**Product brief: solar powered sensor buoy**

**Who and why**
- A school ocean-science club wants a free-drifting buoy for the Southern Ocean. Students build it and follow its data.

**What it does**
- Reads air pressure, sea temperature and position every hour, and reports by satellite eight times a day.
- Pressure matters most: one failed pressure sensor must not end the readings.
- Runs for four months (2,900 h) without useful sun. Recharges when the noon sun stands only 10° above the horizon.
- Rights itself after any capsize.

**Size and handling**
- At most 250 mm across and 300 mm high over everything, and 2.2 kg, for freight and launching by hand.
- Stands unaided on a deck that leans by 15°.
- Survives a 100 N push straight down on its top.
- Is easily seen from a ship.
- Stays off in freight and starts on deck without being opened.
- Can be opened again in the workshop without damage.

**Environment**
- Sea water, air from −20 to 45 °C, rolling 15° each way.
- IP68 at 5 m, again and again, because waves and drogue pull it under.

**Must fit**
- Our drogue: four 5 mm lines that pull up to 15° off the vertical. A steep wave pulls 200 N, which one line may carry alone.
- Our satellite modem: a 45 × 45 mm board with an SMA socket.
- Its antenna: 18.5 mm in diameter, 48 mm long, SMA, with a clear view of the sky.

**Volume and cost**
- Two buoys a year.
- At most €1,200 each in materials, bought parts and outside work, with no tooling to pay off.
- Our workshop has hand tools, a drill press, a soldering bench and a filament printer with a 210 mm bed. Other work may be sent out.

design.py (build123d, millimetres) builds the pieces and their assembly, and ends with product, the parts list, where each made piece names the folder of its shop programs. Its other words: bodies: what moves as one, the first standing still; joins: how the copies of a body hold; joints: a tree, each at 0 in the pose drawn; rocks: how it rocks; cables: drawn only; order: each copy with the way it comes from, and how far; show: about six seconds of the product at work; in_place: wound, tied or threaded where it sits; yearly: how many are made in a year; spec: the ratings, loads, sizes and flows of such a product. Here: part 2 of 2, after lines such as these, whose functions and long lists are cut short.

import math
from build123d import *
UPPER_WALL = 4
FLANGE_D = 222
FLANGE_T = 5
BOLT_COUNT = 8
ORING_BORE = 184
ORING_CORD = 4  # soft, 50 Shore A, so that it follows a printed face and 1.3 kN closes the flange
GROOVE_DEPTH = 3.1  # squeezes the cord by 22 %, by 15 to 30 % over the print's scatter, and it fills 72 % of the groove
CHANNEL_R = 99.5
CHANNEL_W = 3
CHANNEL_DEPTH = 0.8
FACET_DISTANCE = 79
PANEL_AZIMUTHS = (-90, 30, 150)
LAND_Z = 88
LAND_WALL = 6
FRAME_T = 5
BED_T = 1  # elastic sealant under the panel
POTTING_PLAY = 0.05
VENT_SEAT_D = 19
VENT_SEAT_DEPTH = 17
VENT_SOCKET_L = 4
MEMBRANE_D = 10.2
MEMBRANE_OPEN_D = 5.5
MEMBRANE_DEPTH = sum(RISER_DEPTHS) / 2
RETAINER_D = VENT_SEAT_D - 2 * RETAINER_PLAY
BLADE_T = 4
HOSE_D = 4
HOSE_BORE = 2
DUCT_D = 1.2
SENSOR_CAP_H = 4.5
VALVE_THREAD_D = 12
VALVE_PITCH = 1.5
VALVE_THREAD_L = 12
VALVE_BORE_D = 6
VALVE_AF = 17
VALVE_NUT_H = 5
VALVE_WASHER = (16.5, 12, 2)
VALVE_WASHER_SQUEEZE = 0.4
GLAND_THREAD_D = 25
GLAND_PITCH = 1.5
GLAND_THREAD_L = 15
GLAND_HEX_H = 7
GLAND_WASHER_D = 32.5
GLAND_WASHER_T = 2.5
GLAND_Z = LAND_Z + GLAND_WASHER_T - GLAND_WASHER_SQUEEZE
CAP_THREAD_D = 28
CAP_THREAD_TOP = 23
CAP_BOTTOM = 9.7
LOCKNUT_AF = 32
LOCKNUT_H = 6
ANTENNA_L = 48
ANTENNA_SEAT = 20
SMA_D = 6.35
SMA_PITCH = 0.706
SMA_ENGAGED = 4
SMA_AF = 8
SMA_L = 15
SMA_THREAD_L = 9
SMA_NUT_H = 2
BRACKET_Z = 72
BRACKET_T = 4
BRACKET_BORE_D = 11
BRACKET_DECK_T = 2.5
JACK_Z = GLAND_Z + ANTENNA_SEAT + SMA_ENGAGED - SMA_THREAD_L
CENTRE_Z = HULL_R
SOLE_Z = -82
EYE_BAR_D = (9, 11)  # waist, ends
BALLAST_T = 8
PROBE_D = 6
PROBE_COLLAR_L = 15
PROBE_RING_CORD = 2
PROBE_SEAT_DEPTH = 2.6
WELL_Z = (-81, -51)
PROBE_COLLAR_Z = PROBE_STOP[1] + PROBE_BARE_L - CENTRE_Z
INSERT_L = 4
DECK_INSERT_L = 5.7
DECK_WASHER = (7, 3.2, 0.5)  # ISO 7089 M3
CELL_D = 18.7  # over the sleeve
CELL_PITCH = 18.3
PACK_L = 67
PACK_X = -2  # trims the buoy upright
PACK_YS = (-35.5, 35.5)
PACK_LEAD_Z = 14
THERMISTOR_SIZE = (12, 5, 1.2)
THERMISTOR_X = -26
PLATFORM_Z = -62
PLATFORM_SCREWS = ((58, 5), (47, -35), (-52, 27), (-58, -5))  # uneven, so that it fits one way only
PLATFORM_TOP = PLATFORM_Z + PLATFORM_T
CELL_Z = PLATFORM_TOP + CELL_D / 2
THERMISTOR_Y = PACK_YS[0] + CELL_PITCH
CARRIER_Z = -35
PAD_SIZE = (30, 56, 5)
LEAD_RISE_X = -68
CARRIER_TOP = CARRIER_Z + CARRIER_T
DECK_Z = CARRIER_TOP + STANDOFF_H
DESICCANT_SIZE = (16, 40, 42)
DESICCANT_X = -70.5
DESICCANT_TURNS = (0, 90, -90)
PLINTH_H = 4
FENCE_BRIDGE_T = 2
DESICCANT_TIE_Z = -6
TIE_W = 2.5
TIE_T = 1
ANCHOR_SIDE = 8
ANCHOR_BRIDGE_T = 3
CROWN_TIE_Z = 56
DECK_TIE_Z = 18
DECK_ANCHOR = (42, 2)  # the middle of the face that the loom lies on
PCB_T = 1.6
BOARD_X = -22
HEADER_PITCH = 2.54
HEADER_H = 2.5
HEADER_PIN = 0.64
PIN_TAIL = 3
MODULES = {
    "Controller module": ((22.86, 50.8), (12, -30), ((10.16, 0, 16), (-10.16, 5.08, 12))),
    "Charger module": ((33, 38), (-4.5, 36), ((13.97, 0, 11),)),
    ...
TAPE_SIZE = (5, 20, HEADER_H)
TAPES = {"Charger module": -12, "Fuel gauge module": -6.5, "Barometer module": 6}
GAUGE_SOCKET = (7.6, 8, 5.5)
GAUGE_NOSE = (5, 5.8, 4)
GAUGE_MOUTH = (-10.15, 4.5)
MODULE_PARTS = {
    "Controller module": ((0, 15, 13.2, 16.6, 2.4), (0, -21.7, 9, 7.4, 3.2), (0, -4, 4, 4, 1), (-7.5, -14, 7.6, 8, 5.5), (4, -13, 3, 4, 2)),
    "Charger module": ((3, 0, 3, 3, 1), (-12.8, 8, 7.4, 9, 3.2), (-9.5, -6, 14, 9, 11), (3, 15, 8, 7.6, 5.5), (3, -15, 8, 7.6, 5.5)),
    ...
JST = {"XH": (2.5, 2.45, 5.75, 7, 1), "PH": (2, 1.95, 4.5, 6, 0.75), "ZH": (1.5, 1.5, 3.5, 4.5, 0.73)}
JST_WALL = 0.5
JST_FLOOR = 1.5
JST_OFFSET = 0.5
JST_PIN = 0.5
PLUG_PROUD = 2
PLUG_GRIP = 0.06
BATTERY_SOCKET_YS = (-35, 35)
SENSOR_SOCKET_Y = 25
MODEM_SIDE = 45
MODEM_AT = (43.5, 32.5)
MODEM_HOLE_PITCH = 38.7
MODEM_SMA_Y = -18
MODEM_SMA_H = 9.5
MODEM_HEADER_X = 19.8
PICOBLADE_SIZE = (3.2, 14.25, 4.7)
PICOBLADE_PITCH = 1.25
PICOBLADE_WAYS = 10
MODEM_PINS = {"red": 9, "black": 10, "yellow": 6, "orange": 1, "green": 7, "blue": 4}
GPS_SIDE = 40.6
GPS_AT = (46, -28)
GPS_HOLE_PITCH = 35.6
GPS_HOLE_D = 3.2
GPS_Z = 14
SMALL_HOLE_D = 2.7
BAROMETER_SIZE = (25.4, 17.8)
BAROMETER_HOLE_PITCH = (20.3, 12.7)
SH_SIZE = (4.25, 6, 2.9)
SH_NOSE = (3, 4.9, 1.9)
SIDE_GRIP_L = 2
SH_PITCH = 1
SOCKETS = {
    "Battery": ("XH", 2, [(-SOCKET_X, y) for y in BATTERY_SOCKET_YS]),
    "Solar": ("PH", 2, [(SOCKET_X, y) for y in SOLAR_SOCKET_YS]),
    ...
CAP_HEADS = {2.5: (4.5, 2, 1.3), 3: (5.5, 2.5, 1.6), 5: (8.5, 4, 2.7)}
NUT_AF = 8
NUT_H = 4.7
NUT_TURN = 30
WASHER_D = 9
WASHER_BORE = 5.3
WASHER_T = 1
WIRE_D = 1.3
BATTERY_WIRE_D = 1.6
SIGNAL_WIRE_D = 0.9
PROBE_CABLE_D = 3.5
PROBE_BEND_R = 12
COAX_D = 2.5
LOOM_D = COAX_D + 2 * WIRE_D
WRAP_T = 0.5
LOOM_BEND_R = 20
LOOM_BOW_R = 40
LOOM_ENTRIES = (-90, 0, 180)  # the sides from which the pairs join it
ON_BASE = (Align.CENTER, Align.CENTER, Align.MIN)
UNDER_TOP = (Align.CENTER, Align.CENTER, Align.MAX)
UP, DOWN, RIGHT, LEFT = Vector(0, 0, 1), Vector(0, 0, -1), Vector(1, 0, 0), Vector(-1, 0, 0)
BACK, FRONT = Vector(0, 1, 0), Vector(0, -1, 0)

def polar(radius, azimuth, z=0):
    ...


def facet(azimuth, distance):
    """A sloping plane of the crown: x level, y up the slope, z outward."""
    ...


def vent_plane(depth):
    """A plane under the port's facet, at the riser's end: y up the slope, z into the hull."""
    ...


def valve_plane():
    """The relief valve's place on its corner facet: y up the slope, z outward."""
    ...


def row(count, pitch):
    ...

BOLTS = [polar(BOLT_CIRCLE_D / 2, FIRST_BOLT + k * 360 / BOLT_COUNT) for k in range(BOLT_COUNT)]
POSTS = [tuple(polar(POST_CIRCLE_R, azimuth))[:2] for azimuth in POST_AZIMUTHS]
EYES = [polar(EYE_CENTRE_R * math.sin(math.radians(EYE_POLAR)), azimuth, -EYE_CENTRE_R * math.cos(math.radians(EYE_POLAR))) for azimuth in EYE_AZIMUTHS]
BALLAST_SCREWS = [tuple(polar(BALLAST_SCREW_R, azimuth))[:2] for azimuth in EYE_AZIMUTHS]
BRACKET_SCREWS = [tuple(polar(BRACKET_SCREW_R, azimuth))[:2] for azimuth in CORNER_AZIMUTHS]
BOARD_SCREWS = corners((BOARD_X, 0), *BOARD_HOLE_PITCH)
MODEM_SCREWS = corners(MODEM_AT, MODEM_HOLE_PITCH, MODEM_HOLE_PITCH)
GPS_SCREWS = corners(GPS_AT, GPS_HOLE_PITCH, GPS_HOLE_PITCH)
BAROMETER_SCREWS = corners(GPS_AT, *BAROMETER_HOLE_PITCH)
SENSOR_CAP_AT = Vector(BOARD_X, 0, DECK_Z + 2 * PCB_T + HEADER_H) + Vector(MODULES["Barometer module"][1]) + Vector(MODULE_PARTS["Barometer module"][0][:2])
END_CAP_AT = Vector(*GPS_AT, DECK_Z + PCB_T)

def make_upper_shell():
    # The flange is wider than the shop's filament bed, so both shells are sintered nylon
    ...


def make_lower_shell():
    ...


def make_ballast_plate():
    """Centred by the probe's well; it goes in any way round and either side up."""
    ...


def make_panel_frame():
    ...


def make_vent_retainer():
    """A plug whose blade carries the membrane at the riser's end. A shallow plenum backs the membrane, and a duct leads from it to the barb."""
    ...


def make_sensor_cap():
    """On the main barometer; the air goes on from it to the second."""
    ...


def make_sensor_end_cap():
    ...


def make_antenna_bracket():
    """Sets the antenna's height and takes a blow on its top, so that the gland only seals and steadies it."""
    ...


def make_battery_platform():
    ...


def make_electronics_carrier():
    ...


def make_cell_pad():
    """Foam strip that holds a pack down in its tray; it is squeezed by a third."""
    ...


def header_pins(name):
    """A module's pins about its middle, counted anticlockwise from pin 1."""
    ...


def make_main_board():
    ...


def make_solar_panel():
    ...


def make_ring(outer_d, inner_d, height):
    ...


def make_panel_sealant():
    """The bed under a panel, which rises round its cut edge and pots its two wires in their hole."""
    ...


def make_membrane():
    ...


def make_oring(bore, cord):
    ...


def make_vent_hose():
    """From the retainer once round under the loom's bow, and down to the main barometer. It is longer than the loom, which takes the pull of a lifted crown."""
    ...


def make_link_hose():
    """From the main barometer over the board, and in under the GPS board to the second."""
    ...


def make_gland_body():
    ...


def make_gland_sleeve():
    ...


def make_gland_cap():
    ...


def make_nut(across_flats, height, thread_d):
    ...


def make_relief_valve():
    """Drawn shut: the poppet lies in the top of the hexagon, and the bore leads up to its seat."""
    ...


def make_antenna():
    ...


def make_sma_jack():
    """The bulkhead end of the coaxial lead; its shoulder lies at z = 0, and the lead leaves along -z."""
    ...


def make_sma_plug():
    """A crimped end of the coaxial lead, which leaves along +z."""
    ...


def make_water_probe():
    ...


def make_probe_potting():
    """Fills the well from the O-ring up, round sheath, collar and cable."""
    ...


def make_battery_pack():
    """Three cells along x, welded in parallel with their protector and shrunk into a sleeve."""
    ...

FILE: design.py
def make_thermistor():
    """A film thermistor on the cell whose axis is its x axis, under a strip of tape that reaches over the next cell."""
    length, width, thickness = THERMISTOR_SIZE
    with BuildPart() as thermistor:
        with Locations((0, 0, CELL_D / 2)):
            Box(length, width, 2 * thickness)
        with Locations((0, -CELL_PITCH / 2, CELL_D / 2)):
            Box(length, CELL_PITCH + width, thickness / 2)
        with Locations((0, 0), (0, -CELL_PITCH)):
            Cylinder(CELL_D / 2, length, rotation=(0, 90, 0), mode=Mode.SUBTRACT)
    return thermistor.part


def make_tape():
    with BuildPart() as tape:
        Box(*TAPE_SIZE, align=ON_BASE)
    return tape.part


def make_desiccant():
    with BuildPart() as bag:
        Box(*DESICCANT_SIZE, align=ON_BASE)
        fillet(bag.edges(), 3)
    return bag.part


def make_cable_tie(width, height):
    with BuildPart() as tie:
        with BuildSketch(Plane.XZ):
            with Locations((0, height / 2)):
                RectangleRounded(width + 2 * TIE_T, height + 2 * TIE_T, TIE_T + 0.3)
                RectangleRounded(width, height, 0.3, mode=Mode.SUBTRACT)
        extrude(amount=TIE_W / 2, both=True)
        with Locations((0, 0, height)):
            Box(4.5, 4.5, 3.5, align=ON_BASE)
    return tie.part


def make_module(name):
    """A bought board on its pin headers."""
    size, _, rows = MODULES[name]
    with BuildPart() as module:
        with BuildSketch(Plane.XY.offset(HEADER_H)):
            RectangleRounded(*size, 2)
        extrude(amount=PCB_T)
        for x, y, count in rows:
            with Locations((x, y)):
                Box(HEADER_PITCH - 0.1, count * HEADER_PITCH, HEADER_H, align=ON_BASE)
        with Locations(*[(x, y, -PIN_TAIL) for x, y in header_pins(name)]):
            Box(HEADER_PIN, HEADER_PIN, PIN_TAIL + HEADER_H + PCB_T + 1.2, align=ON_BASE)
        for x, y, *box in MODULE_PARTS[name]:
            with Locations((x, y, HEADER_H + PCB_T)):
                Box(*box, align=ON_BASE)
        if name == "Fuel gauge module":
            with Locations(*[(GAUGE_MOUTH[0], side * GAUGE_MOUTH[1], HEADER_H + PCB_T + GAUGE_SOCKET[2] / 2) for side in (-1, 1)]):
                Box(*GAUGE_NOSE, align=(Align.MIN, Align.CENTER, Align.CENTER), mode=Mode.SUBTRACT)
    return module.part


def make_socket(duty):
    """JST top-entry header; the slot in its front wall takes the plug's key."""
    series, ways, _ = SOCKETS[duty]
    pitch, margin, depth, height, _ = JST[series]
    length = (ways - 1) * pitch + 2 * margin
    with BuildPart() as socket:
        with Locations((JST_OFFSET, 0)):
            Box(depth, length, height, align=ON_BASE)
        with Locations((JST_OFFSET, 0, JST_FLOOR)):
            Box(depth - 2 * JST_WALL, length - 2 * JST_WALL, height, align=ON_BASE, mode=Mode.SUBTRACT)
            Box(depth, pitch, height, align=(Align.MAX, Align.CENTER, Align.MIN), mode=Mode.SUBTRACT)
        with Locations(*[(0, y, -PIN_TAIL) for y in row(ways, pitch)]):
            Box(JST_PIN, JST_PIN, PIN_TAIL + height - 1, align=ON_BASE)
    return socket.part


def make_plug(duty):
    series, ways, _ = SOCKETS[duty]
    pitch, margin, depth, height, _ = JST[series]
    length = (ways - 1) * pitch + 2 * margin
    with BuildPart() as plug:
        with Locations((JST_OFFSET, 0, JST_FLOOR)):
            Box(depth - 2 * JST_WALL, length - 2 * JST_WALL + PLUG_GRIP, height + PLUG_PROUD - JST_FLOOR, align=ON_BASE)
            Box(depth / 2, pitch - 0.2, height - JST_FLOOR, align=(Align.MAX, Align.CENTER, Align.MIN))
        with Locations((JST_OFFSET, 0, height + PLUG_PROUD)):
            Box(depth - 2 * JST_WALL, length, 1, align=UNDER_TOP)
        with Locations(*[(0, y, 0) for y in row(ways, pitch)]):
            Box(JST_PIN, JST_PIN, height, align=ON_BASE, mode=Mode.SUBTRACT)
    return plug.part


def sh_socket():
    """JST SH side-entry socket with its mouth at x = 0, facing +x."""
    with BuildPart() as socket:
        Box(*SH_SIZE, align=(Align.MAX, Align.CENTER, Align.MIN))
        with Locations((0, 0, SH_SIZE[2] / 2)):
            Box(*SH_NOSE, align=(Align.MAX, Align.CENTER, Align.CENTER), mode=Mode.SUBTRACT)
    return socket.part


def make_side_plug(nose):
    """The plug of a side-entry socket, whose mouth is at x = 0, facing +x."""
    length, width, height = nose
    with BuildPart() as plug:
        Box(length, width + PLUG_GRIP, height, align=(Align.MAX, Align.CENTER, Align.CENTER))
        Box(SIDE_GRIP_L, width + 2, height + 0.8, align=(Align.MIN, Align.CENTER, Align.CENTER))
    return plug.part


def make_gps_board():
    socket = sh_socket()
    with BuildPart() as gps:
        with BuildSketch():
            RectangleRounded(GPS_SIDE, GPS_SIDE, 2)
            with GridLocations(GPS_HOLE_PITCH, GPS_HOLE_PITCH, 2, 2):
                Circle(GPS_HOLE_D / 2, mode=Mode.SUBTRACT)
        extrude(amount=PCB_T)
        with Locations((0, 0, PCB_T)):
            # Receiver under its ceramic patch, the backup cell and two I2C sockets
            Box(15.5, 15.5, 2.3, align=ON_BASE)
            Box(15, 15, 6.3, align=ON_BASE)
            with Locations((0, 14)):
                Cylinder(3.4, 2, align=ON_BASE)
            with PolarLocations(GPS_SIDE / 2, 2):
                add(socket)
    return gps.part


def make_second_barometer():
    socket = sh_socket()
    with BuildPart() as barometer:
        with BuildSketch():
            RectangleRounded(*BAROMETER_SIZE, 2)
            with GridLocations(*BAROMETER_HOLE_PITCH, 2, 2):
                Circle(SMALL_HOLE_D / 2, mode=Mode.SUBTRACT)
        extrude(amount=PCB_T)
        with Locations((0, 0, PCB_T)):
            Cylinder(1.6, 2, align=ON_BASE)
        with Locations((BAROMETER_SIZE[0] / 2, 0, PCB_T)):
            add(socket)
    return barometer.part


def make_satellite_modem():
    depth, length, height = PICOBLADE_SIZE
    with BuildPart() as modem:
        with BuildSketch():
            RectangleRounded(MODEM_SIDE, MODEM_SIDE, 2)
            with GridLocations(MODEM_HOLE_PITCH, MODEM_HOLE_PITCH, 2, 2):
                Circle(SMALL_HOLE_D / 2, mode=Mode.SUBTRACT)
        extrude(amount=PCB_T)
        # Transceiver in its can, the SMA jack and the ten-way header
        with Locations((0, 2.5, PCB_T)):
            Box(31.5, 29.6, 10, align=ON_BASE)
        with Locations((0, MODEM_SMA_Y, PCB_T)):
            Box(SMA_D + 0.6, SMA_D + 0.6, 2, align=ON_BASE)
            Cylinder(SMA_D / 2, MODEM_SMA_H, align=ON_BASE)
        with Locations((MODEM_HEADER_X, 0, PCB_T)):
            Box(depth, length, height, align=ON_BASE)
        with Locations((MODEM_HEADER_X, 0, PCB_T + JST_FLOOR)):
            Box(depth - 2 * JST_WALL, length - 2 * JST_WALL, height, align=ON_BASE, mode=Mode.SUBTRACT)
    return modem.part


def make_modem_end_plug():
    depth, length, height = PICOBLADE_SIZE
    with BuildPart() as plug:
        with Locations((0, 0, JST_FLOOR)):
            Box(depth - 2 * JST_WALL, length - 2 * JST_WALL + PLUG_GRIP, height + PLUG_PROUD - JST_FLOOR, align=ON_BASE)
        with Locations((0, 0, height + PLUG_PROUD)):
            Box(depth, length, 1, align=UNDER_TOP)
    return plug.part


def make_cap_screw(d, length):
    head_d, key, socket_depth = CAP_HEADS[d]
    with BuildPart() as screw:
        Cylinder(head_d / 2, d, align=ON_BASE)
        fillet(screw.edges().sort_by(Axis.Z)[-1], d / 10)
        Cylinder(d / 2, length, align=UNDER_TOP)
        chamfer(screw.edges().sort_by(Axis.Z)[0], d / 8)
        with BuildSketch(Plane.XY.offset(d)):
            RegularPolygon(key / 2, 6, major_radius=False)
        extrude(amount=-socket_depth, mode=Mode.SUBTRACT)
    return screw.part


def insert_d(thread_d):
    return thread_d + 1


def make_insert(thread_d, length):
    with BuildPart() as insert:
        Cylinder(insert_d(thread_d) / 2, length, align=UNDER_TOP)
        Hole(thread_d / 2)
    return insert.part


def at(x, y, z):
    """A place in the hull, which stands on its foot."""
    return Pos(x, y, z + CENTRE_Z)


def on_board(x, y):
    return at(BOARD_X + x, y, DECK_Z + PCB_T)


HULL = at(0, 0, 0)
GLAND = at(0, 0, GLAND_Z)
POCKETS = [HULL * facet(azimuth, FACET_DISTANCE - FRAME_T).location for azimuth in PANEL_AZIMUTHS]
VENT_SEAT = HULL * vent_plane(VENT_SEAT_DEPTH).location
VALVE = HULL * valve_plane().location
GPS_PLUG_Z = GPS_Z + PCB_T + SH_SIZE[2] / 2
BAROMETER_PLUG_Z = DECK_Z + PCB_T + SH_SIZE[2] / 2
MODEM_SMA_Z = DECK_Z + PCB_T + MODEM_SMA_H - SMA_ENGAGED
GAUGE_PLUG_AT = Vector(BOARD_X, 0, DECK_Z + 2 * PCB_T + HEADER_H + GAUGE_SOCKET[2] / 2) + Vector(MODULES["Fuel gauge module"][1]) + Vector(GAUGE_MOUTH)
UNDER_BRACKET = [at(x, y, BRACKET_Z) * Rot(180, 0, 0) for x, y in BRACKET_SCREWS]

if __name__ == "__main__":
    panel, frame, panel_sealant = make_solar_panel(), make_panel_frame(), make_panel_sealant()
    pack, pad, tape = make_battery_pack(), make_cell_pad(), make_tape()
    sensor_plug, ballast_screw = make_side_plug(SH_NOSE), make_cap_screw(3, 14)
    bag, bag_tie = make_desiccant(), make_cable_tie(DESICCANT_SIZE[0] + FENCE_BRIDGE_T, DESICCANT_SIZE[1])
    flange_screw, flange_nut, washer = make_cap_screw(5, 18), make_nut(NUT_AF, NUT_H, 5), make_ring(WASHER_D, WASHER_BORE, WASHER_T)
    deck_screw, short_screw, module_screw = make_cap_screw(3, 10), make_cap_screw(3, 6), make_cap_screw(2.5, 6)
    deck_insert, insert, small_insert = make_insert(3, DECK_INSERT_L), make_insert(3, INSERT_L), make_insert(2.5, INSERT_L)
    deck_washer, loom_tie = make_ring(*DECK_WASHER), make_cable_tie(ANCHOR_SIDE, ANCHOR_BRIDGE_T + LOOM_D)
    sockets, plugs = {duty: make_socket(duty) for duty in SOCKETS}, {duty: make_plug(duty) for duty in SOCKETS}
    assembly = Compound(children=[
        HULL * make_lower_shell(),  # Lower shell-1
        HULL * make_upper_shell(),  # Upper shell-1
        at(0, 0, ORING_CORD / 2 - GROOVE_DEPTH) * make_oring(ORING_BORE, ORING_CORD),  # Hull O-ring-1
        at(0, 0, -CHANNEL_DEPTH) * make_ring(2 * CHANNEL_R + CHANNEL_W - POTTING_PLAY, 2 * CHANNEL_R - CHANNEL_W + POTTING_PLAY, CHANNEL_DEPTH),  # Hull sealant-1
        *[at(p.X, p.Y, FLANGE_T + WASHER_T) * flange_screw for p in BOLTS],  # Flange screw
        *[at(p.X, p.Y, z) * washer for z in (FLANGE_T, -FLANGE_T - WASHER_T) for p in BOLTS],  # Flange washer
        *[at(p.X, p.Y, -FLANGE_T - WASHER_T - NUT_H) * Rot(0, 0, NUT_TURN) * flange_nut for p in BOLTS],  # Flange nut
        *[pocket * Pos(0, 0, BED_T) * panel for pocket in POCKETS],  # Solar panel
        *[pocket * frame for pocket in POCKETS],  # Panel frame
        *[pocket * panel_sealant for pocket in POCKETS],  # Panel sealant
        VENT_SEAT * Pos(0, 0, MEMBRANE_DEPTH - VENT_SEAT_DEPTH) * Rot(90, 0, 0) * make_membrane(),  # Vent membrane-1
        VENT_SEAT * make_vent_retainer(),  # Vent retainer-1
        VENT_SEAT * make_ring(VENT_SEAT_D - POTTING_PLAY, RETAINER_D + POTTING_PLAY, VENT_SOCKET_L),  # Vent sealant-1
        HULL * make_vent_hose(),  # Vent hose-1
        HULL * make_link_hose(),  # Link hose-1
        at(*SENSOR_CAP_AT) * make_sensor_cap(),  # Sensor cap-1
        at(*END_CAP_AT) * make_sensor_end_cap(),  # Sensor end cap-1
        at(0, 0, LAND_Z) * make_ring(GLAND_WASHER_D, GLAND_THREAD_D, GLAND_WASHER_T),  # Gland washer-1
        GLAND * make_gland_body(),  # Gland body-1
        GLAND * make_gland_sleeve(),  # Gland sleeve-1
        GLAND * make_gland_cap(),  # Gland cap-1
        at(0, 0, LAND_Z - LAND_WALL - LOCKNUT_H) * make_nut(LOCKNUT_AF, LOCKNUT_H, GLAND_THREAD_D),  # Gland locknut-1
        VALVE * make_ring(*VALVE_WASHER),  # Valve washer-1
        VALVE * Pos(0, 0, VALVE_WASHER[2] - VALVE_WASHER_SQUEEZE) * make_relief_valve(),  # Relief valve-1
        VALVE * Pos(0, 0, -UPPER_WALL - VALVE_NUT_H) * make_nut(VALVE_AF, VALVE_NUT_H, VALVE_THREAD_D),  # Valve locknut-1
        GLAND * Pos(0, 0, ANTENNA_SEAT) * make_antenna(),  # Antenna-1
        at(0, 0, BRACKET_Z) * make_antenna_bracket(),  # Antenna bracket-1
        at(0, 0, JACK_Z) * make_sma_jack(),  # Coax jack-1
        at(0, 0, JACK_Z + BRACKET_DECK_T) * make_nut(SMA_AF, SMA_NUT_H, SMA_D),  # Jack nut-1
        at(0, 0, PROBE_COLLAR_Z) * make_water_probe(),  # Water probe-1
        at(0, 0, WELL_Z[0] - PROBE_SEAT_DEPTH + PROBE_RING_CORD / 2) * make_oring(PROBE_D, PROBE_RING_CORD),  # Probe O-ring-1
        at(0, 0, WELL_Z[0]) * make_probe_potting(),  # Probe potting-1
        at(0, 0, SOLE_Z) * make_ballast_plate(),  # Ballast plate-1
        *[at(*p, SOLE_Z + BALLAST_T) * ballast_screw for p in BALLAST_SCREWS],  # Ballast screw
        at(0, 0, PLATFORM_Z) * make_battery_platform(),  # Battery platform-1
        *[at(PACK_X, y, CELL_Z) * pack for y in PACK_YS],  # Battery pack
        at(THERMISTOR_X, THERMISTOR_Y, CELL_Z) * make_thermistor(),  # Thermistor-1
        at(0, 0, CARRIER_Z) * make_electronics_carrier(),  # Electronics carrier-1
        *[at(PACK_X, y, CARRIER_Z - PAD_SIZE[2]) * pad for y in PACK_YS],  # Cell pad
        *[Rot(0, 0, turn) * at(DESICCANT_X, 0, CARRIER_TOP + PLINTH_H) * bag for turn in DESICCANT_TURNS],  # Desiccant bag
        *[Rot(0, 0, turn) * at(DESICCANT_X - FENCE_BRIDGE_T / 2, -DESICCANT_SIZE[1] / 2, DESICCANT_TIE_Z) * Rot(-90, 0, 0) * bag_tie for turn in DESICCANT_TURNS],  # Cable tie
        at(0, BRACKET_BORE_D / 2 + ANCHOR_BRIDGE_T, CROWN_TIE_Z) * Rot(90, 0, 0) * loom_tie,  # Loom tie-1
        at(DECK_ANCHOR[0], DECK_ANCHOR[1] - ANCHOR_BRIDGE_T, DECK_TIE_Z) * Rot(-90, 0, 0) * loom_tie,  # Loom tie-2
        at(BOARD_X, 0, DECK_Z) * make_main_board(),  # Main board-1
        on_board(*MODULES["Controller module"][1]) * make_module("Controller module"),  # Controller module-1
        on_board(*MODULES["Charger module"][1]) * make_module("Charger module"),  # Charger module-1
        on_board(*MODULES["Fuel gauge module"][1]) * make_module("Fuel gauge module"),  # Fuel gauge module-1
        on_board(*MODULES["Barometer module"][1]) * make_module("Barometer module"),  # Barometer module-1
        on_board(*MODULES["Humidity module"][1]) * make_module("Humidity module"),  # Humidity module-1
        *[on_board(*MODULES[name][1]) * Pos(x, 0, 0) * tape for name, x in TAPES.items()],  # Module tape
        at(*MODEM_AT, DECK_Z) * make_satellite_modem(),  # Satellite modem-1
        at(*GPS_AT, GPS_Z) * make_gps_board(),  # GPS board-1
        at(*GPS_AT, DECK_Z) * make_second_barometer(),  # Second barometer-1
        *[on_board(*p) * sockets["Battery"] for p in SOCKETS["Battery"][2]],  # Battery socket
        *[on_board(*p) * plugs["Battery"] for p in SOCKETS["Battery"][2]],  # Battery plug
        *[on_board(*p) * sockets["Solar"] for p in SOCKETS["Solar"][2]],  # Solar socket
        *[on_board(*p) * plugs["Solar"] for p in SOCKETS["Solar"][2]],  # Solar plug
        on_board(*SOCKETS["Thermistor"][2][0]) * sockets["Thermistor"],  # Thermistor socket-1
        on_board(*SOCKETS["Thermistor"][2][0]) * plugs["Thermistor"],  # Thermistor plug-1
        on_board(*SOCKETS["Probe"][2][0]) * sockets["Probe"],  # Probe socket-1
        on_board(*SOCKETS["Probe"][2][0]) * plugs["Probe"],  # Probe plug-1
        on_board(*SOCKETS["Gauge"][2][0]) * sockets["Gauge"],  # Gauge socket-1
        on_board(*SOCKETS["Gauge"][2][0]) * plugs["Gauge"],  # Gauge plug-1
        at(*GAUGE_PLUG_AT) * Rot(0, 0, 180) * make_side_plug(GAUGE_NOSE),  # Gauge end plug-1
        on_board(*SOCKETS["GPS"][2][0]) * sockets["GPS"],  # GPS socket-1
        on_board(*SOCKETS["GPS"][2][0]) * plugs["GPS"],  # GPS plug-1
        on_board(*SOCKETS["Modem"][2][0]) * sockets["Modem"],  # Modem socket-1
        on_board(*SOCKETS["Modem"][2][0]) * plugs["Modem"],  # Modem plug-1
        at(MODEM_AT[0] + MODEM_HEADER_X, MODEM_AT[1], DECK_Z + PCB_T) * make_modem_end_plug(),  # Modem end plug-1
        at(MODEM_AT[0], MODEM_AT[1] + MODEM_SMA_Y, MODEM_SMA_Z) * make_sma_plug(),  # Coax plug-1
        at(GPS_AT[0] - GPS_SIDE / 2, GPS_AT[1], GPS_PLUG_Z) * Rot(0, 0, 180) * sensor_plug,  # Sensor plug-1
        at(GPS_AT[0] + GPS_SIDE / 2, GPS_AT[1], GPS_PLUG_Z) * sensor_plug,  # Sensor plug-2
        at(GPS_AT[0] + BAROMETER_SIZE[0] / 2, GPS_AT[1], BAROMETER_PLUG_Z) * sensor_plug,  # Sensor plug-3
        *[at(*p, PLATFORM_Z) * deck_insert for p in PLATFORM_SCREWS],  # Deck insert
        *[at(*p, CARRIER_Z) * deck_insert for p in POSTS],  # Deck insert
        *[place * deck_insert for place in UNDER_BRACKET],  # Deck insert
        *[at(*p, SOLE_Z) * deck_insert for p in BALLAST_SCREWS],  # Deck insert
        *[at(*p, DECK_Z) * insert for p in BOARD_SCREWS],  # Insert
        *[at(*p, GPS_Z) * insert for p in GPS_SCREWS],  # Insert
        *[at(*p, DECK_Z) * small_insert for p in MODEM_SCREWS + BAROMETER_SCREWS],  # Small insert
        *[at(*p, PLATFORM_TOP) * deck_washer for p in PLATFORM_SCREWS],  # Deck washer
        *[at(*p, CARRIER_TOP) * deck_washer for p in POSTS],  # Deck washer
        *[place * Pos(0, 0, BRACKET_T) * deck_washer for place in UNDER_BRACKET],  # Deck washer
        *[at(*p, PLATFORM_TOP + DECK_WASHER[2]) * deck_screw for p in PLATFORM_SCREWS],  # Deck screw
        *[at(*p, CARRIER_TOP + DECK_WASHER[2]) * deck_screw for p in POSTS],  # Deck screw
        *[place * Pos(0, 0, BRACKET_T + DECK_WASHER[2]) * deck_screw for place in UNDER_BRACKET],  # Deck screw
        *[at(*p, DECK_Z + PCB_T) * short_screw for p in BOARD_SCREWS],  # Short screw
        *[at(*p, GPS_Z + PCB_T) * short_screw for p in GPS_SCREWS],  # Short screw
        *[at(*p, DECK_Z + PCB_T) * module_screw for p in MODEM_SCREWS + BAROMETER_SCREWS],  # Module screw
    ])


def cable(route, d, finish):
    """One cable along (point, heading) pairs."""
    return {"d": d, "finish": finish, "through": [["hull", list(Vector(point) + UP * CENTRE_Z), list(Vector(heading).normalized())] for point, heading in route]}


def ribbon(route, d, colours, first_pitch, last_pitch):
    """Wires side by side along a route that ends in a row of pins along y; the first colour goes to pin 1."""
    sides = [Vector(0, 1, 0)]
    for _, heading in route[-2::-1]:
        side = UP.cross(Vector(heading))
        side = side.normalized() if side.length > 0.01 else sides[0]
        sides.insert(0, side if side.dot(sides[0]) >= 0 else -side)
    pitches = [first_pitch] + [last_pitch] * (len(route) - 1)
    return [cable([(Vector(point) + side * pitch * step, heading) for (point, heading), side, pitch in zip(route, sides, pitches)], d, f"{colour} plastic")
            for colour, step in zip(colours, row(len(colours), 1))]


def plug_top(duty, k=0):
    series, _, places = SOCKETS[duty]
    return Vector(BOARD_X + places[k][0], places[k][1], DECK_Z + PCB_T + JST[series][3] + PLUG_PROUD)


def arch(start, end, height):
    """From a rising lead over half an ellipse and down into a plug."""
    middle = (Vector(start) + end) / 2
    half, rise = end - middle, UP * (height - middle.Z)
    turns = [polar(1, angle) for angle in (45, 90, 135)]
    return [*[(middle - half * turn.X + rise * turn.Y, half * turn.Y + rise * turn.X) for turn in turns], (end, DOWN)]


def loom_route():
    """The middle of the crown's loom, from its tie on the antenna bracket to its tie on the carrier."""
    top = Vector(0, (BRACKET_BORE_D - LOOM_D) / 2, CROWN_TIE_Z)
    bottom = Vector(DECK_ANCHOR[0], DECK_ANCHOR[1] + LOOM_D / 2, DECK_TIE_Z)
    r = LOOM_BEND_R
    first, last = top + Vector(0, -r, -TIE_W - r), bottom + Vector(0, r, TIE_W + r)
    bow = [(first, FRONT), (first + Vector(-r, -r, 0), LEFT), (first + Vector(-2 * r, 0, 1), BACK), (Vector(-LOOM_BOW_R, last.Y + r - LOOM_BOW_R, first.Z + 3), BACK),
           (Vector(0, last.Y + r, last.Z - 1), RIGHT), (last + Vector(-r, r, 0), RIGHT), (last, FRONT)]
    return [(top + UP * TIE_W, DOWN), (top + DOWN * TIE_W, DOWN), *bow, (bottom + UP * TIE_W, DOWN), (bottom + DOWN * TIE_W, DOWN)]


def loom_strand(azimuth):
    """The way of one wire along the loom; at the top it lies on that side of the coaxial lead."""
    side, last, strand = polar(1, azimuth), DOWN, []
    for point, way in loom_route():
        side, last = side - (last + way) * side.dot(way) / (1 + last.dot(way)), way
        strand.append((point + side * (COAX_D + WIRE_D) / 2, way))
    return strand


def panel_lead(k):
    azimuth, entry = PANEL_AZIMUTHS[k], LOOM_ENTRIES[k]
    back, wires = facet(azimuth, FACET_DISTANCE - FRAME_T + BED_T), []
    for colour, step in zip(("red", "black"), row(2, JST["PH"][0])):
        start, strand, pin = back.origin + back.x_dir * step, loom_strand(entry + 30 * step), plug_top("Solar", k) + BACK * step
        route = [(start, -back.z_dir), (start - back.z_dir * 6, -back.z_dir), (polar(30, azimuth, 50) + back.x_dir * step, polar(-1, azimuth, 0.7)),
                 (strand[0][0] + polar(6, entry, 6), polar(-1, entry)), *strand, (strand[-1][0] + Vector(-9, 0, -10), (-1, 0, -0.4)), (pin, DOWN)]
        wires.append(cable(route, WIRE_D, f"{colour} plastic"))
    return wires

def coaxial_lead():
    jack, loom = Vector(0, 0, JACK_Z - SMA_L), loom_route()
    plug = Vector(MODEM_AT[0], MODEM_AT[1] + MODEM_SMA_Y, MODEM_SMA_Z + SMA_L)
    return [cable([(jack, DOWN), *loom, ((loom[-1][0] + plug) / 2, (0.3, 2, -1)), (plug, DOWN)], COAX_D, "#b5835a plastic")]


def loom_wrap():
    return [cable(loom_route()[1:-1], LOOM_D + 2 * WRAP_T, "black plastic")]


def through_notch(duty, k, height):
    """The end of a lead from under the carrier: up through a notch, and over into its plug."""
    plug = plug_top(duty, k)
    rise = [Vector(LEAD_RISE_X, plug.Y, z) for z in (CARRIER_TOP, plug.Z)]
    return [*[(point, UP) for point in rise], *arch(rise[1], plug, plug.Z + height)]


def battery_lead(k):
    start = Vector(PACK_X - PACK_L / 2, BATTERY_SOCKET_YS[k], PLATFORM_TOP + PACK_LEAD_Z)
    route = [(start, LEFT), (Vector(LEAD_RISE_X + 12, start.Y, start.Z), LEFT), *through_notch("Battery", k, 5.5)]
    return ribbon(route, BATTERY_WIRE_D, ("red", "black"), JST["XH"][0], JST["XH"][0])


def thermistor_lead():
    start = Vector(THERMISTOR_X - THERMISTOR_SIZE[0] / 2, THERMISTOR_Y, CELL_Z + (CELL_D + THERMISTOR_SIZE[2]) / 2)
    route = [(start, LEFT), (Vector(LEAD_RISE_X + 8, -SENSOR_SOCKET_Y, start.Z - 1), LEFT), *through_notch("Thermistor", 0, 5.5)]
    return ribbon(route, SIGNAL_WIRE_D, ("white", "white"), JST["ZH"][0], JST["ZH"][0])


def probe_lead():
    start, level = Vector(0, 0, PROBE_COLLAR_Z + PROBE_COLLAR_L), WELL_Z[1] + PROBE_BEND_R
    plug = plug_top("Probe")
    rise = Vector(plug.X - 22, plug.Y + 2, plug.Z - 6)
    route = [(start, UP), (Vector(0, 0, WELL_Z[1]), UP), (Vector(-PROBE_BEND_R, 0, level), LEFT), (Vector(PACK_X - PACK_L / 2, 0, level), LEFT), (Vector(-52, 11, level - 3), (-1, 1.3, -0.1)),
             (Vector(-66, plug.Y, level - 2), (-1, 0.5, 0.5)), (rise, UP), (rise + UP * 6, UP), *arch(rise + UP * 6, plug, plug.Z + 11)]
    return [cable(route, PROBE_CABLE_D, "black rubber")]


def gauge_lead():
    start, plug = GAUGE_PLUG_AT + LEFT * SIDE_GRIP_L, plug_top("Gauge")
    rise = start + Vector(-6, 0, 6)
    return ribbon([(start, LEFT), (rise, UP), *arch(rise, plug, rise.Z + 7)], SIGNAL_WIRE_D, ("red", "black"), JST["PH"][0], 2 * JST["ZH"][0])


def modem_lead():
    """Six single wires, each from its own pin of the modem; those that slant toward +y cross over the others."""
    header = Vector(MODEM_AT[0] + MODEM_HEADER_X, MODEM_AT[1], DECK_Z + PCB_T + PICOBLADE_SIZE[2] + PLUG_PROUD)
    ways, wires = row(PICOBLADE_WAYS, PICOBLADE_PITCH), []
    for (colour, pin), step in zip(MODEM_PINS.items(), row(len(MODEM_PINS), JST["PH"][0])):
        start, end = header + FRONT * ways[pin - 1], plug_top("Modem") + BACK * step
        wires.append(cable([(start, UP), *arch(start, end, 10 if end.Y > start.Y else 8)], SIGNAL_WIRE_D, f"{colour} plastic"))
    return wires


def sensor_leads():
    """Both run pin to pin, in the Qwiic order: ground, supply, data, clock. The GPS board's sockets face opposite ways, so its lead from the main board has half a twist."""
    colours = ("black", "red", "blue", "yellow")
    left, right = (Vector(GPS_AT[0] + way * (GPS_SIDE / 2 + SIDE_GRIP_L), GPS_AT[1], GPS_PLUG_Z) for way in (-1, 1))
    barometer_plug = Vector(GPS_AT[0] + BAROMETER_SIZE[0] / 2 + SIDE_GRIP_L, GPS_AT[1], BAROMETER_PLUG_Z)
    plug = plug_top("GPS")
    bend = Vector(plug.X, plug.Y, left.Z - 11)
    twist = ((bend, FRONT), ((bend + plug) / 2, RIGHT), (plug, BACK))
    feed = [cable([(left + FRONT * SH_PITCH * step, LEFT), *[(point + side * JST["PH"][0] * step, DOWN) for point, side in twist]], SIGNAL_WIRE_D, f"{colour} plastic")
            for colour, step in zip(colours, row(len(colours), 1))]
    return feed + ribbon([(right, RIGHT), (Vector(right.X + 12, right.Y, 0), DOWN), (barometer_plug, LEFT)], SIGNAL_WIRE_D, colours, SH_PITCH, SH_PITCH)


def copies(name, first, last=None):
    return [f"{name}-{k}" for k in range(first, (last or first) + 1)]


def put(names, way=UP, travel=30):
    return {"put": names, "from": list(way), "travel": travel}


def thread(male, d, pitch, start, end, x=0, y=0):
    return {"male": male, "d": d, "pitch": pitch, "from": [x, y, start], "to": [x, y, end]}


YELLOW = "#e6c619 paint"
GLAND_NAME = "cable gland M25x1.5 for 13 to 19 mm, black UV-stable polyamide with EPDM sleeve, IP68 to 5 bar"
SEALANT = {"bought": "marine polyurethane sealant, cured in place", "material": "rubber", "finish": "white rubber"}
HOSE = {"material": "silicone", "finish": "white rubber", "tube": HOSE_D, "flexible": True}
NYLON = {"material": "PA6", "finish": "white plastic"}
TIE = {"bought": "nylon cable tie 160 x 2.5", "flexible": True, **NYLON}
STAINLESS = {"material": "stainless steel 316", "finish": "stainless steel"}
NORMALS = [facet(azimuth, FACET_DISTANCE).z_dir for azimuth in PANEL_AZIMUTHS]
SOCKET_COPIES = [f"{duty} socket-{k + 1}" for duty, (_, _, places) in SOCKETS.items() for k in range(len(places))]
PLUG_COPIES = [name.replace("socket", "plug") for name in SOCKET_COPIES]
MODULE_COPIES = [f"{name}-1" for name in MODULES]

product = {
    "name": "Solar drifting weather buoy",
    "yearly": 2,
    "pieces": {
        "Lower shell": {"folder": "lower_shell", "material": "PA12", "finish": YELLOW},
        "Upper shell": {"folder": "upper_shell", "material": "PA12", "finish": YELLOW},
        "Panel frame": {"folder": "panel_frame", "material": "PA12", "finish": YELLOW},
        "Vent retainer": {"folder": "vent_retainer", "material": "PA12", "finish": "white plastic"},
        "Sensor cap": {"folder": "sensor_cap", "material": "PA12", "finish": "white plastic"},
        "Sensor end cap": {"folder": "sensor_end_cap", "material": "PA12", "finish": "white plastic"},
        "Ballast plate": {"folder": "ballast_plate", "material": "mild steel S235", "finish": "grey paint"},
        "Antenna bracket": {"folder": "antenna_bracket", "material": "PA12", "finish": "white plastic"},
        "Battery platform": {"folder": "battery_platform", "material": "PETG", "finish": "#d9701e plastic"},
        "Electronics carrier": {"folder": "electronics_carrier", "material": "PETG", "finish": "light grey plastic"},
        "Cell pad": {"folder": "cell_pad", "material": "foam", "finish": "dark grey foam"},
        "Main board": {"folder": "main_board", "material": "FR4", "finish": "green plastic"},
        # Bought units name only their main material; O-rings, gland washer, valve washer, gland sleeve and pads are drawn unsqueezed
        "Hull O-ring": {"bought": f"ORING {ORING_BORE}x{ORING_CORD}", "material": "rubber EPDM", "finish": "black rubber"},
        "Flange screw": {"bought": "ISO4762 M5x18", **STAINLESS},
        "Flange washer": {"bought": "small washer ISO 7092 M5, A4 stainless", **STAINLESS},
        "Flange nut": {"bought": "ISO4032 M5", **STAINLESS},
        "Solar panel": {"bought": "ETFE solar panel 66 x 66, 6 V 0.6 W, with two leads", "material": "FR4", "finish": "#323c49 plastic", "grams": 14},
        "Hull sealant": {"bought": "removable neutral-cure marine silicone sealant, cured in place", "material": "silicone", "finish": "white rubber"},
        "Panel sealant": SEALANT,
        "Vent sealant": SEALANT,
        "Probe O-ring": {"bought": f"ORING {PROBE_D}x{PROBE_RING_CORD}", "material": "rubber EPDM", "finish": "black rubber"},
        "Probe potting": {"bought": "two-part marine epoxy potting compound, cured in place", "material": "resin", "finish": "black plastic"},
        # Both barometers follow the weather through it within a tenth of a second; of a minute's readings the controller keeps the lowest, which drops the duckings
        "Vent membrane": {"bought": f"adhesive oleophobic ePTFE breather vent membrane {MEMBRANE_D} mm, {MEMBRANE_OPEN_D} mm open, 0.27 l/min at 70 hPa, water entry over 1 bar, IP68", "material": "PTFE", "finish": "white plastic"},
        # Silicone passes vapour on to the desiccant within its first few centimetres, so that no dew forms in the hose or on the sensors
        "Vent hose": {"bought": f"silicone hose {HOSE_BORE} x {HOSE_D}, 380 long", **HOSE},
        "Link hose": {"bought": f"silicone hose {HOSE_BORE} x {HOSE_D}, 135 long", **HOSE},
        "Gland washer": {"bought": "EPDM sealing washer for M25 glands", "material": "rubber EPDM", "finish": "black rubber"},
        "Gland body": {"bought": GLAND_NAME, "material": "PA6", "finish": "black plastic",
                       "threads": [thread(True, GLAND_THREAD_D, GLAND_PITCH, 0, -GLAND_THREAD_L), thread(True, CAP_THREAD_D, GLAND_PITCH, GLAND_HEX_H, CAP_THREAD_TOP)]},
        "Gland sleeve": {"bought": GLAND_NAME, "material": "rubber EPDM", "finish": "black rubber"},
        "Gland cap": {"bought": GLAND_NAME, "material": "PA6", "finish": "black plastic", "threads": [thread(False, CAP_THREAD_D, GLAND_PITCH, CAP_BOTTOM, CAP_THREAD_TOP)]},
        "Gland locknut": {"bought": "polyamide locknut M25x1.5", "material": "PA6", "finish": "black plastic", "threads": [thread(False, GLAND_THREAD_D, GLAND_PITCH, 0, LOCKNUT_H)]},
        "Valve washer": {"bought": "EPDM sealing washer for M12 threads", "material": "rubber EPDM", "finish": "black rubber"},
        "Relief valve": {"bought": f"pressure relief valve M12x1.5, black UV-stable polyamide with EPDM seat and 316 spring, {VALVE_BORE_D} mm bore, opens outward at 0.3 bar, tight to 1 bar from outside",
                         "material": "PA6", "finish": "black plastic", "threads": [thread(True, VALVE_THREAD_D, VALVE_PITCH, 0, -VALVE_THREAD_L)]},
        "Valve locknut": {"bought": "polyamide locknut M12x1.5", "material": "PA6", "finish": "black plastic", "threads": [thread(False, VALVE_THREAD_D, VALVE_PITCH, 0, VALVE_NUT_H)]},
        "Antenna": {"bought": "helical Iridium antenna 18.5 x 48, 1621 MHz, SMA", "material": "ASA", "finish": "black plastic", "grams": 11, "threads": [thread(False, SMA_D, SMA_PITCH, 0, SMA_ENGAGED)]},
        "Coax jack": {"bought": "SMA bulkhead crimp jack for RG316, 50 ohm", "material": "brass C360", "finish": "gold", "threads": [thread(True, SMA_D, SMA_PITCH, 0, SMA_THREAD_L)]},
        "Jack nut": {"bought": "SMA bulkhead nut 1/4-36", "material": "brass C360", "finish": "gold", "threads": [thread(False, SMA_D, SMA_PITCH, 0, SMA_NUT_H)]},
        "Coax plug": {"bought": "SMA crimp plug for RG316, 50 ohm", "material": "brass C360", "finish": "gold", "threads": [thread(False, SMA_D, SMA_PITCH, 0, SMA_ENGAGED)]},
        "Water probe": {"bought": "waterproof DS18B20 temperature probe, 6 x 35 mm 316 sheath, heat-shrink collar, three-core cable", "grams": 8, **STAINLESS},
        "Battery pack": {"bought": "lithium-ion battery pack 3.7 V 10 Ah, three matched 18650 cells welded in parallel, sleeved, with its own protection board and keyed lead",
                         "material": "PVC", "finish": "#2f7fc4 plastic", "grams": 152},
        "Thermistor": {"bought": "film thermistor NTC 10k, self-adhesive", "material": "PET", "finish": "#b9772a plastic"},
        # The three take 18 g of water; the walls let in about 32 mg a day and the vent's hose 3, so they last 17 months
        "Desiccant bag": {"bought": "silica gel bag 20 g", "material": "fabric", "finish": "white fabric", "grams": 21},
        "Cable tie": TIE,
        "Loom tie": TIE,
        "Module tape": {"bought": "double-sided acrylic foam tape, 2.5 mm", "material": "foam", "finish": "grey foam"},
        "Controller module": {"bought": "low-power ESP32 microcontroller module, Feather format, 3.7 V", "material": "FR4", "finish": "black plastic", "grams": 8},
        "Charger module": {"bought": "BQ24074 solar lithium-ion charger module, 10 V in, with thermistor input", "material": "FR4", "finish": "#1d3f94 plastic", "grams": 8},
        "Fuel gauge module": {"bought": "MAX17048 fuel gauge module, I2C", "material": "FR4", "finish": "#1d3f94 plastic", "grams": 3},
        "Barometer module": {"bought": "BMP390 pressure sensor module, I2C", "material": "FR4", "finish": "#1d3f94 plastic", "grams": 2.5},
        "Humidity module": {"bought": "SHT45 temperature and humidity sensor module, I2C", "material": "FR4", "finish": "#1d3f94 plastic", "grams": 2.5},
        "Satellite modem": {"bought": "Iridium SBD modem board 45 x 45, 3.7 V 0.5 A", "material": "FR4", "finish": "#8d949b plastic", "grams": 36,
                            "threads": [thread(True, SMA_D, SMA_PITCH, PCB_T + 2, PCB_T + MODEM_SMA_H, y=MODEM_SMA_Y)]},
        "GPS board": {"bought": "GPS receiver board 40.6 x 40.6 with patch antenna, I2C, 3.3 V", "material": "FR4", "finish": "#b3202a plastic", "grams": 13},
        "Second barometer": {"bought": "LPS28 pressure sensor board, I2C, 3.3 V", "material": "FR4", "finish": "#b3202a plastic", "grams": 2},
        **{f"{duty} socket": {"bought": f"JST {series} {ways}-way top-entry socket", **NYLON} for duty, (series, ways, _) in SOCKETS.items()},
        **{f"{duty} plug": {"bought": f"JST {series} {ways}-way crimp plug", **NYLON} for duty, (series, ways, _) in SOCKETS.items()},
        "Modem end plug": {"bought": "Molex PicoBlade 10-way crimp plug", **NYLON},
        "Gauge end plug": {"bought": "JST PH 2-way crimp plug", **NYLON},
        "Sensor plug": {"bought": "JST SH 4-way crimp plug", **NYLON},
        "Deck insert": {"bought": f"INSERT M3x{DECK_INSERT_L}"},
        "Insert": {"bought": f"INSERT M3x{INSERT_L}"},
        "Small insert": {"bought": f"INSERT M2.5x{INSERT_L}"},
        "Deck washer": {"bought": "ISO7089 M3", **STAINLESS},
        "Deck screw": {"bought": "ISO4762 M3x10", **STAINLESS},
        "Ballast screw": {"bought": "ISO4762 M3x14", **STAINLESS},
        "Short screw": {"bought": "ISO4762 M3x6", **STAINLESS},
        "Module screw": {"bought": "ISO4762 M2.5x6", **STAINLESS},
    },
    "bodies": {"hull": ["Lower shell-1"]},
    "joins": [
        *[["Hull sealant-1", name, "glue"] for name in ("Lower shell-1", "Upper shell-1")],
        *[[name, "Upper shell-1", "glue"] for name in copies("Panel frame", 1, 3) + copies("Panel sealant", 1, 3)],
        *[[*pair, "glue"] for pair in zip(copies("Solar panel", 1, 3), copies("Panel sealant", 1, 3))],
        # The membrane sticks to the retainer's blade by its own adhesive ring
        ["Vent membrane-1", "Vent retainer-1", "glue"],
        *[["Vent sealant-1", name, "glue"] for name in ("Upper shell-1", "Vent retainer-1")],
        ["Sensor cap-1", "Barometer module-1", "glue"],
        ["Sensor end cap-1", "Second barometer-1", "glue"],
        *[["Vent hose-1", name, "press"] for name in ("Vent retainer-1", "Sensor cap-1")],
        *[["Link hose-1", name, "press"] for name in ("Sensor cap-1", "Sensor end cap-1")],
        ["Antenna-1", "Gland sleeve-1", "clamp"],
        ["Probe potting-1", "Lower shell-1", "glue"],
        ["Water probe-1", "Probe potting-1", "glue"],
        # The thermistor is taped on, and the pads are self-adhesive
        ["Thermistor-1", "Battery pack-1", "glue"],
        *[[name, "Electronics carrier-1", "glue"] for name in copies("Cell pad", 1, 2)],
        *[[*pair, "tie"] for pair in zip(copies("Cable tie", 1, 3), copies("Desiccant bag", 1, 3))],
        *[[name, "Electronics carrier-1", "tie"] for name in (*copies("Cable tie", 1, 3), "Loom tie-2")],
        ["Loom tie-1", "Antenna bracket-1", "tie"],
        *[[tape, name, "glue"] for tape, module in zip(copies("Module tape", 1, 3), TAPES) for name in (f"{module}-1", "Main board-1")],
        *[[name, "Main board-1", "solder"] for name in MODULE_COPIES + SOCKET_COPIES],
        # Plugs are pushed in by hand, and held by their contacts and the detents of their housings
        *[[plug, socket, "press"] for plug, socket in zip(PLUG_COPIES, SOCKET_COPIES)],
        ["Modem end plug-1", "Satellite modem-1", "press"],
        ["Gauge end plug-1", "Fuel gauge module-1", "press"],
        *[[name, "GPS board-1", "press"] for name in copies("Sensor plug", 1, 2)],
        ["Sensor plug-3", "Second barometer-1", "press"],
        # Inserts are melted in; they are drawn at the size of their holes, without their knurls, which are 0.6 larger
        *[[name, "Lower shell-1", "press"] for name in copies("Deck insert", 1, 4) + copies("Deck insert", 12, 15)],
        *[[name, "Battery platform-1", "press"] for name in copies("Deck insert", 5, 8)],
        *[[name, "Upper shell-1", "press"] for name in copies("Deck insert", 9, 11)],
        *[[name, "Electronics carrier-1", "press"] for name in copies("Insert", 1, 8) + copies("Small insert", 1, 8)],
    ],
    "joints": [],
    # Rails
    #   SOLAR 6 V 0.3 A: three panels, each through its own socket and Schottky diode, to the charger module.
    #   VBAT 3.7 V 1 A: two packs in parallel, 20 Ah, each behind its own protector and a 1.5 A resettable fuse;
    #     it feeds the controller, the fuel gauge and the magnet switch, and takes the charger's output.
    #   VMODEM 3.7 V 0.5 A: VBAT through a MOSFET that the controller closes for each session.
    #   +3V3 0.05 A: regulator on the main board, for the watchdog and the sensors.
    #   GPS_3V3 0.05 A: a second regulator, which the controller turns on for each fix; the GPS board has an I2C bus of its own.
    # Mean current, with the modules' lamp jumpers cut: asleep 0.3 mA; receiver 41 mA and controller 50 mA for a minute an hour, 1.5 mA;
    #   modem and controller 200 mA for eight sessions of two minutes, 2.2 mA. At 4 mA, four fifths of the packs last 4000 h.
    # On and off: a 20 x 10 magnet taped to the hull under the air port, 45 below the seam, works a Hall switch on the main board,
    #   which holds every rail but VBAT off. It is taken away at launch
    # Leads
    #   Cell thermistor: white pair to the charger's cold cut-off. Water probe: three-core cable to a 1-Wire input.
    #   Modem: six wires (supply, ground, serial both ways, sleep, network). Antenna: RG316 from the modem.
    #   GPS board: four wires, I2C; the second barometer hangs on its other socket. Fuel gauge: a pair from VBAT to its battery socket.
    "cables": [
        *panel_lead(0), *panel_lead(1), *panel_lead(2), *coaxial_lead(), *loom_wrap(),
        *battery_lead(0), *battery_lead(1), *thermistor_lead(), *probe_lead(), *gauge_lead(), *modem_lead(), *sensor_leads(),
    ],
    # These are no steps here: the gland's cap is tightened once the antenna is in; each panel is taped into its frame,
    # and the frame taped down while the bed cures; modules and solder joints are brushed with conformal coat, with sensors and sockets masked
    # The packs go in at equal charge. Every screw gets a thread lock that is safe on plastics.
    # Flange screws take 0.5 N m and deck screws 0.2 N m, which keeps their washers under 15 MPa.
    # For its leak test under 0.5 bar of water and for freight the hull is closed on the greased O-ring alone, with the packs unplugged.
    # Each buoy is weighed, and capsized in its float test.
    # The closed hull has no vent: from -20 to 45 C its air stands 0.14 bar under to 0.09 bar over the weather, which the same seals hold; the relief valve opens only at 0.3 bar.
    # The seam is sealed last, at the port of departure. With the bolts out, a plastic wedge in its V peels the 3 mm silicone bead apart by hand.
    "order": [
        put(["Lower shell-1"]),
        put(copies("Deck insert", 1, 4) + copies("Deck insert", 12, 15), travel=100),
        put(["Probe O-ring-1"], travel=100),
        put(["Water probe-1"], travel=110),
        {"put": ["Probe potting-1"], "in_place": "poured"},
        put(["Ballast plate-1"], travel=100),
        put(copies("Ballast screw", 1, 4), travel=100),
        {"group": "battery deck", "steps": [put(["Battery platform-1"]), put(copies("Deck insert", 5, 8))]},
        put(["@battery deck"], travel=80),
        put(copies("Deck washer", 1, 4), travel=80),
        put(copies("Deck screw", 1, 4), travel=80),
        put(copies("Battery pack", 1, 2), travel=70),
        put(["Thermistor-1"], travel=50),
        {"group": "main board", "steps": [
            put(["Main board-1"]),
            put(SOCKET_COPIES + copies("Module tape", 1, 3)),
            put(MODULE_COPIES),
            put(["Sensor cap-1"]),
            put(["Gauge end plug-1"], LEFT, 8),
            put(["Gauge plug-1"]),
        ]},
        {"group": "electronics deck", "steps": [
            put(["Electronics carrier-1"]),
            put(copies("Insert", 1, 8) + copies("Small insert", 1, 8), travel=60),
            put(copies("Cell pad", 1, 2), DOWN),
            put(["@main board"], travel=60),
            put(["Satellite modem-1", "Second barometer-1"], travel=60),
            put(copies("Short screw", 1, 4) + copies("Module screw", 1, 8), travel=60),
            put(["Sensor end cap-1"], travel=60),
            put(["Link hose-1"], travel=60),
            put(["GPS board-1"]),
            put(copies("Short screw", 5, 8)),
            put(["Sensor plug-1"], LEFT, 10),
            put(copies("Sensor plug", 2, 3), RIGHT, 10),
            put(["GPS plug-1", "Modem plug-1", "Modem end plug-1"]),
        ]},
        put(["@electronics deck"], travel=60),
        put(copies("Deck washer", 5, 8), travel=60),
        put(copies("Deck screw", 5, 8), travel=60),
        put(["Probe plug-1", "Thermistor plug-1"], travel=40),
        {"group": "antenna", "steps": [put(["Antenna bracket-1"]), put(["Coax jack-1"], DOWN, 70), put(["Jack nut-1"]), put(["Antenna-1"])]},
        *[{"group": f"framed panel {k + 1}", "steps": [put([f"Panel frame-{k + 1}"]), put([f"Solar panel-{k + 1}"], -normal)]} for k, normal in enumerate(NORMALS)],
        {"group": "vent", "steps": [put(["Vent retainer-1"]), put(["Vent membrane-1"], -vent_plane(0).y_dir)]},
        {"group": "relief valve", "steps": [put(["Relief valve-1"]), put(["Valve washer-1"], -valve_plane().z_dir)]},
        {"group": "crown", "steps": [
            put(["Upper shell-1"]),
            put(copies("Deck insert", 9, 11), DOWN, 90),
            {"put": copies("Panel sealant", 1, 3), "in_place": "poured"},
            *[put([f"@framed panel {k + 1}"], normal) for k, normal in enumerate(NORMALS)],
            put(["@vent"], vent_plane(0).z_dir),
            {"put": ["Vent sealant-1"], "in_place": "poured"},
            put(["@relief valve"], valve_plane().z_dir),
            put(["Valve locknut-1"], -valve_plane().z_dir),
            put(["Gland washer-1"]),
            put(["Gland body-1", "Gland sleeve-1", "Gland cap-1"]),
            put(["Gland locknut-1"], DOWN, 90),
            put(["@antenna"], DOWN, 160),
            put(copies("Deck washer", 9, 11), DOWN, 80),
            put(copies("Deck screw", 9, 11), DOWN, 90),
            {"put": ["Loom tie-1"], "in_place": "tied"},
            {"put": ["Vent hose-1"], "in_place": "threaded"},
        ]},
        # The O-ring goes in before any lead joins the halves; the crown lies beside the lower shell while its leads and the vent hose are plugged in
        put(["Hull O-ring-1"], travel=40),
        put(["Coax plug-1", *copies("Solar plug", 1, 3)], travel=40),
        put(copies("Battery plug", 1, 2), travel=40),
        put(copies("Desiccant bag", 1, 3), travel=50),
        {"put": [*copies("Cable tie", 1, 3), "Loom tie-2"], "in_place": "tied"},
        {"put": ["Hull sealant-1"], "in_place": "poured"},
        put(["@crown"], travel=60),
        put(copies("Flange washer", 1, BOLT_COUNT)),
        put(copies("Flange screw", 1, BOLT_COUNT)),
        put(copies("Flange washer", BOLT_COUNT + 1, 2 * BOLT_COUNT), DOWN),
        put(copies("Flange nut", 1, BOLT_COUNT), DOWN),
    ],
    "rocks": {"axis": [0, 1, 0], "centre": [0, 0, CENTRE_Z], "range": [-15, 15]},
    "show": [{"move": {"rock": angle}, "seconds": seconds} for angle, seconds in ((15, 0.8), (-15, 1.3), (12, 1.2), (-9, 1.1), (5, 1), (0, 0.6))],
    "spec": {
        "size": [FLANGE_D, FLANGE_D, CENTRE_Z + GLAND_Z + ANTENNA_SEAT + ANTENNA_L],
        "grams": 1900,
        "volts": 3.7,
        "watts": 0.02,  # mean draw, with a reading every hour and eight sessions a day
        "run_hours": 2900,  # four months without sun
        "ip": 68,  # 5 m under, again and again: the drogue holds the buoy down while a steep crest passes
        "use": "outdoor, sea water, floating",
        "celsius": [-20, 45],
        # From behind the membrane to the second barometer
        "flows": [{"of": "air", "bar": 0.5, "bore": DUCT_D, "in": list((VENT_SEAT * Pos(0, BLADE_T / 4, MEMBRANE_DEPTH - VENT_SEAT_DEPTH)).position),
                   "out": list(END_CAP_AT + UP * (CENTRE_Z + SENSOR_CAP_H))}],
        # Pull of a drogue in a steep wave, all on one eye; an estimate. The drogue and its lines are left off
        "loads": [{"on": "Lower shell-1", "newtons": 200, "way": [0, 0, -1], "at": list(EYES[0] + UP * (CENTRE_Z + EYE_BAR_D[0] / 2))}],
    },
}
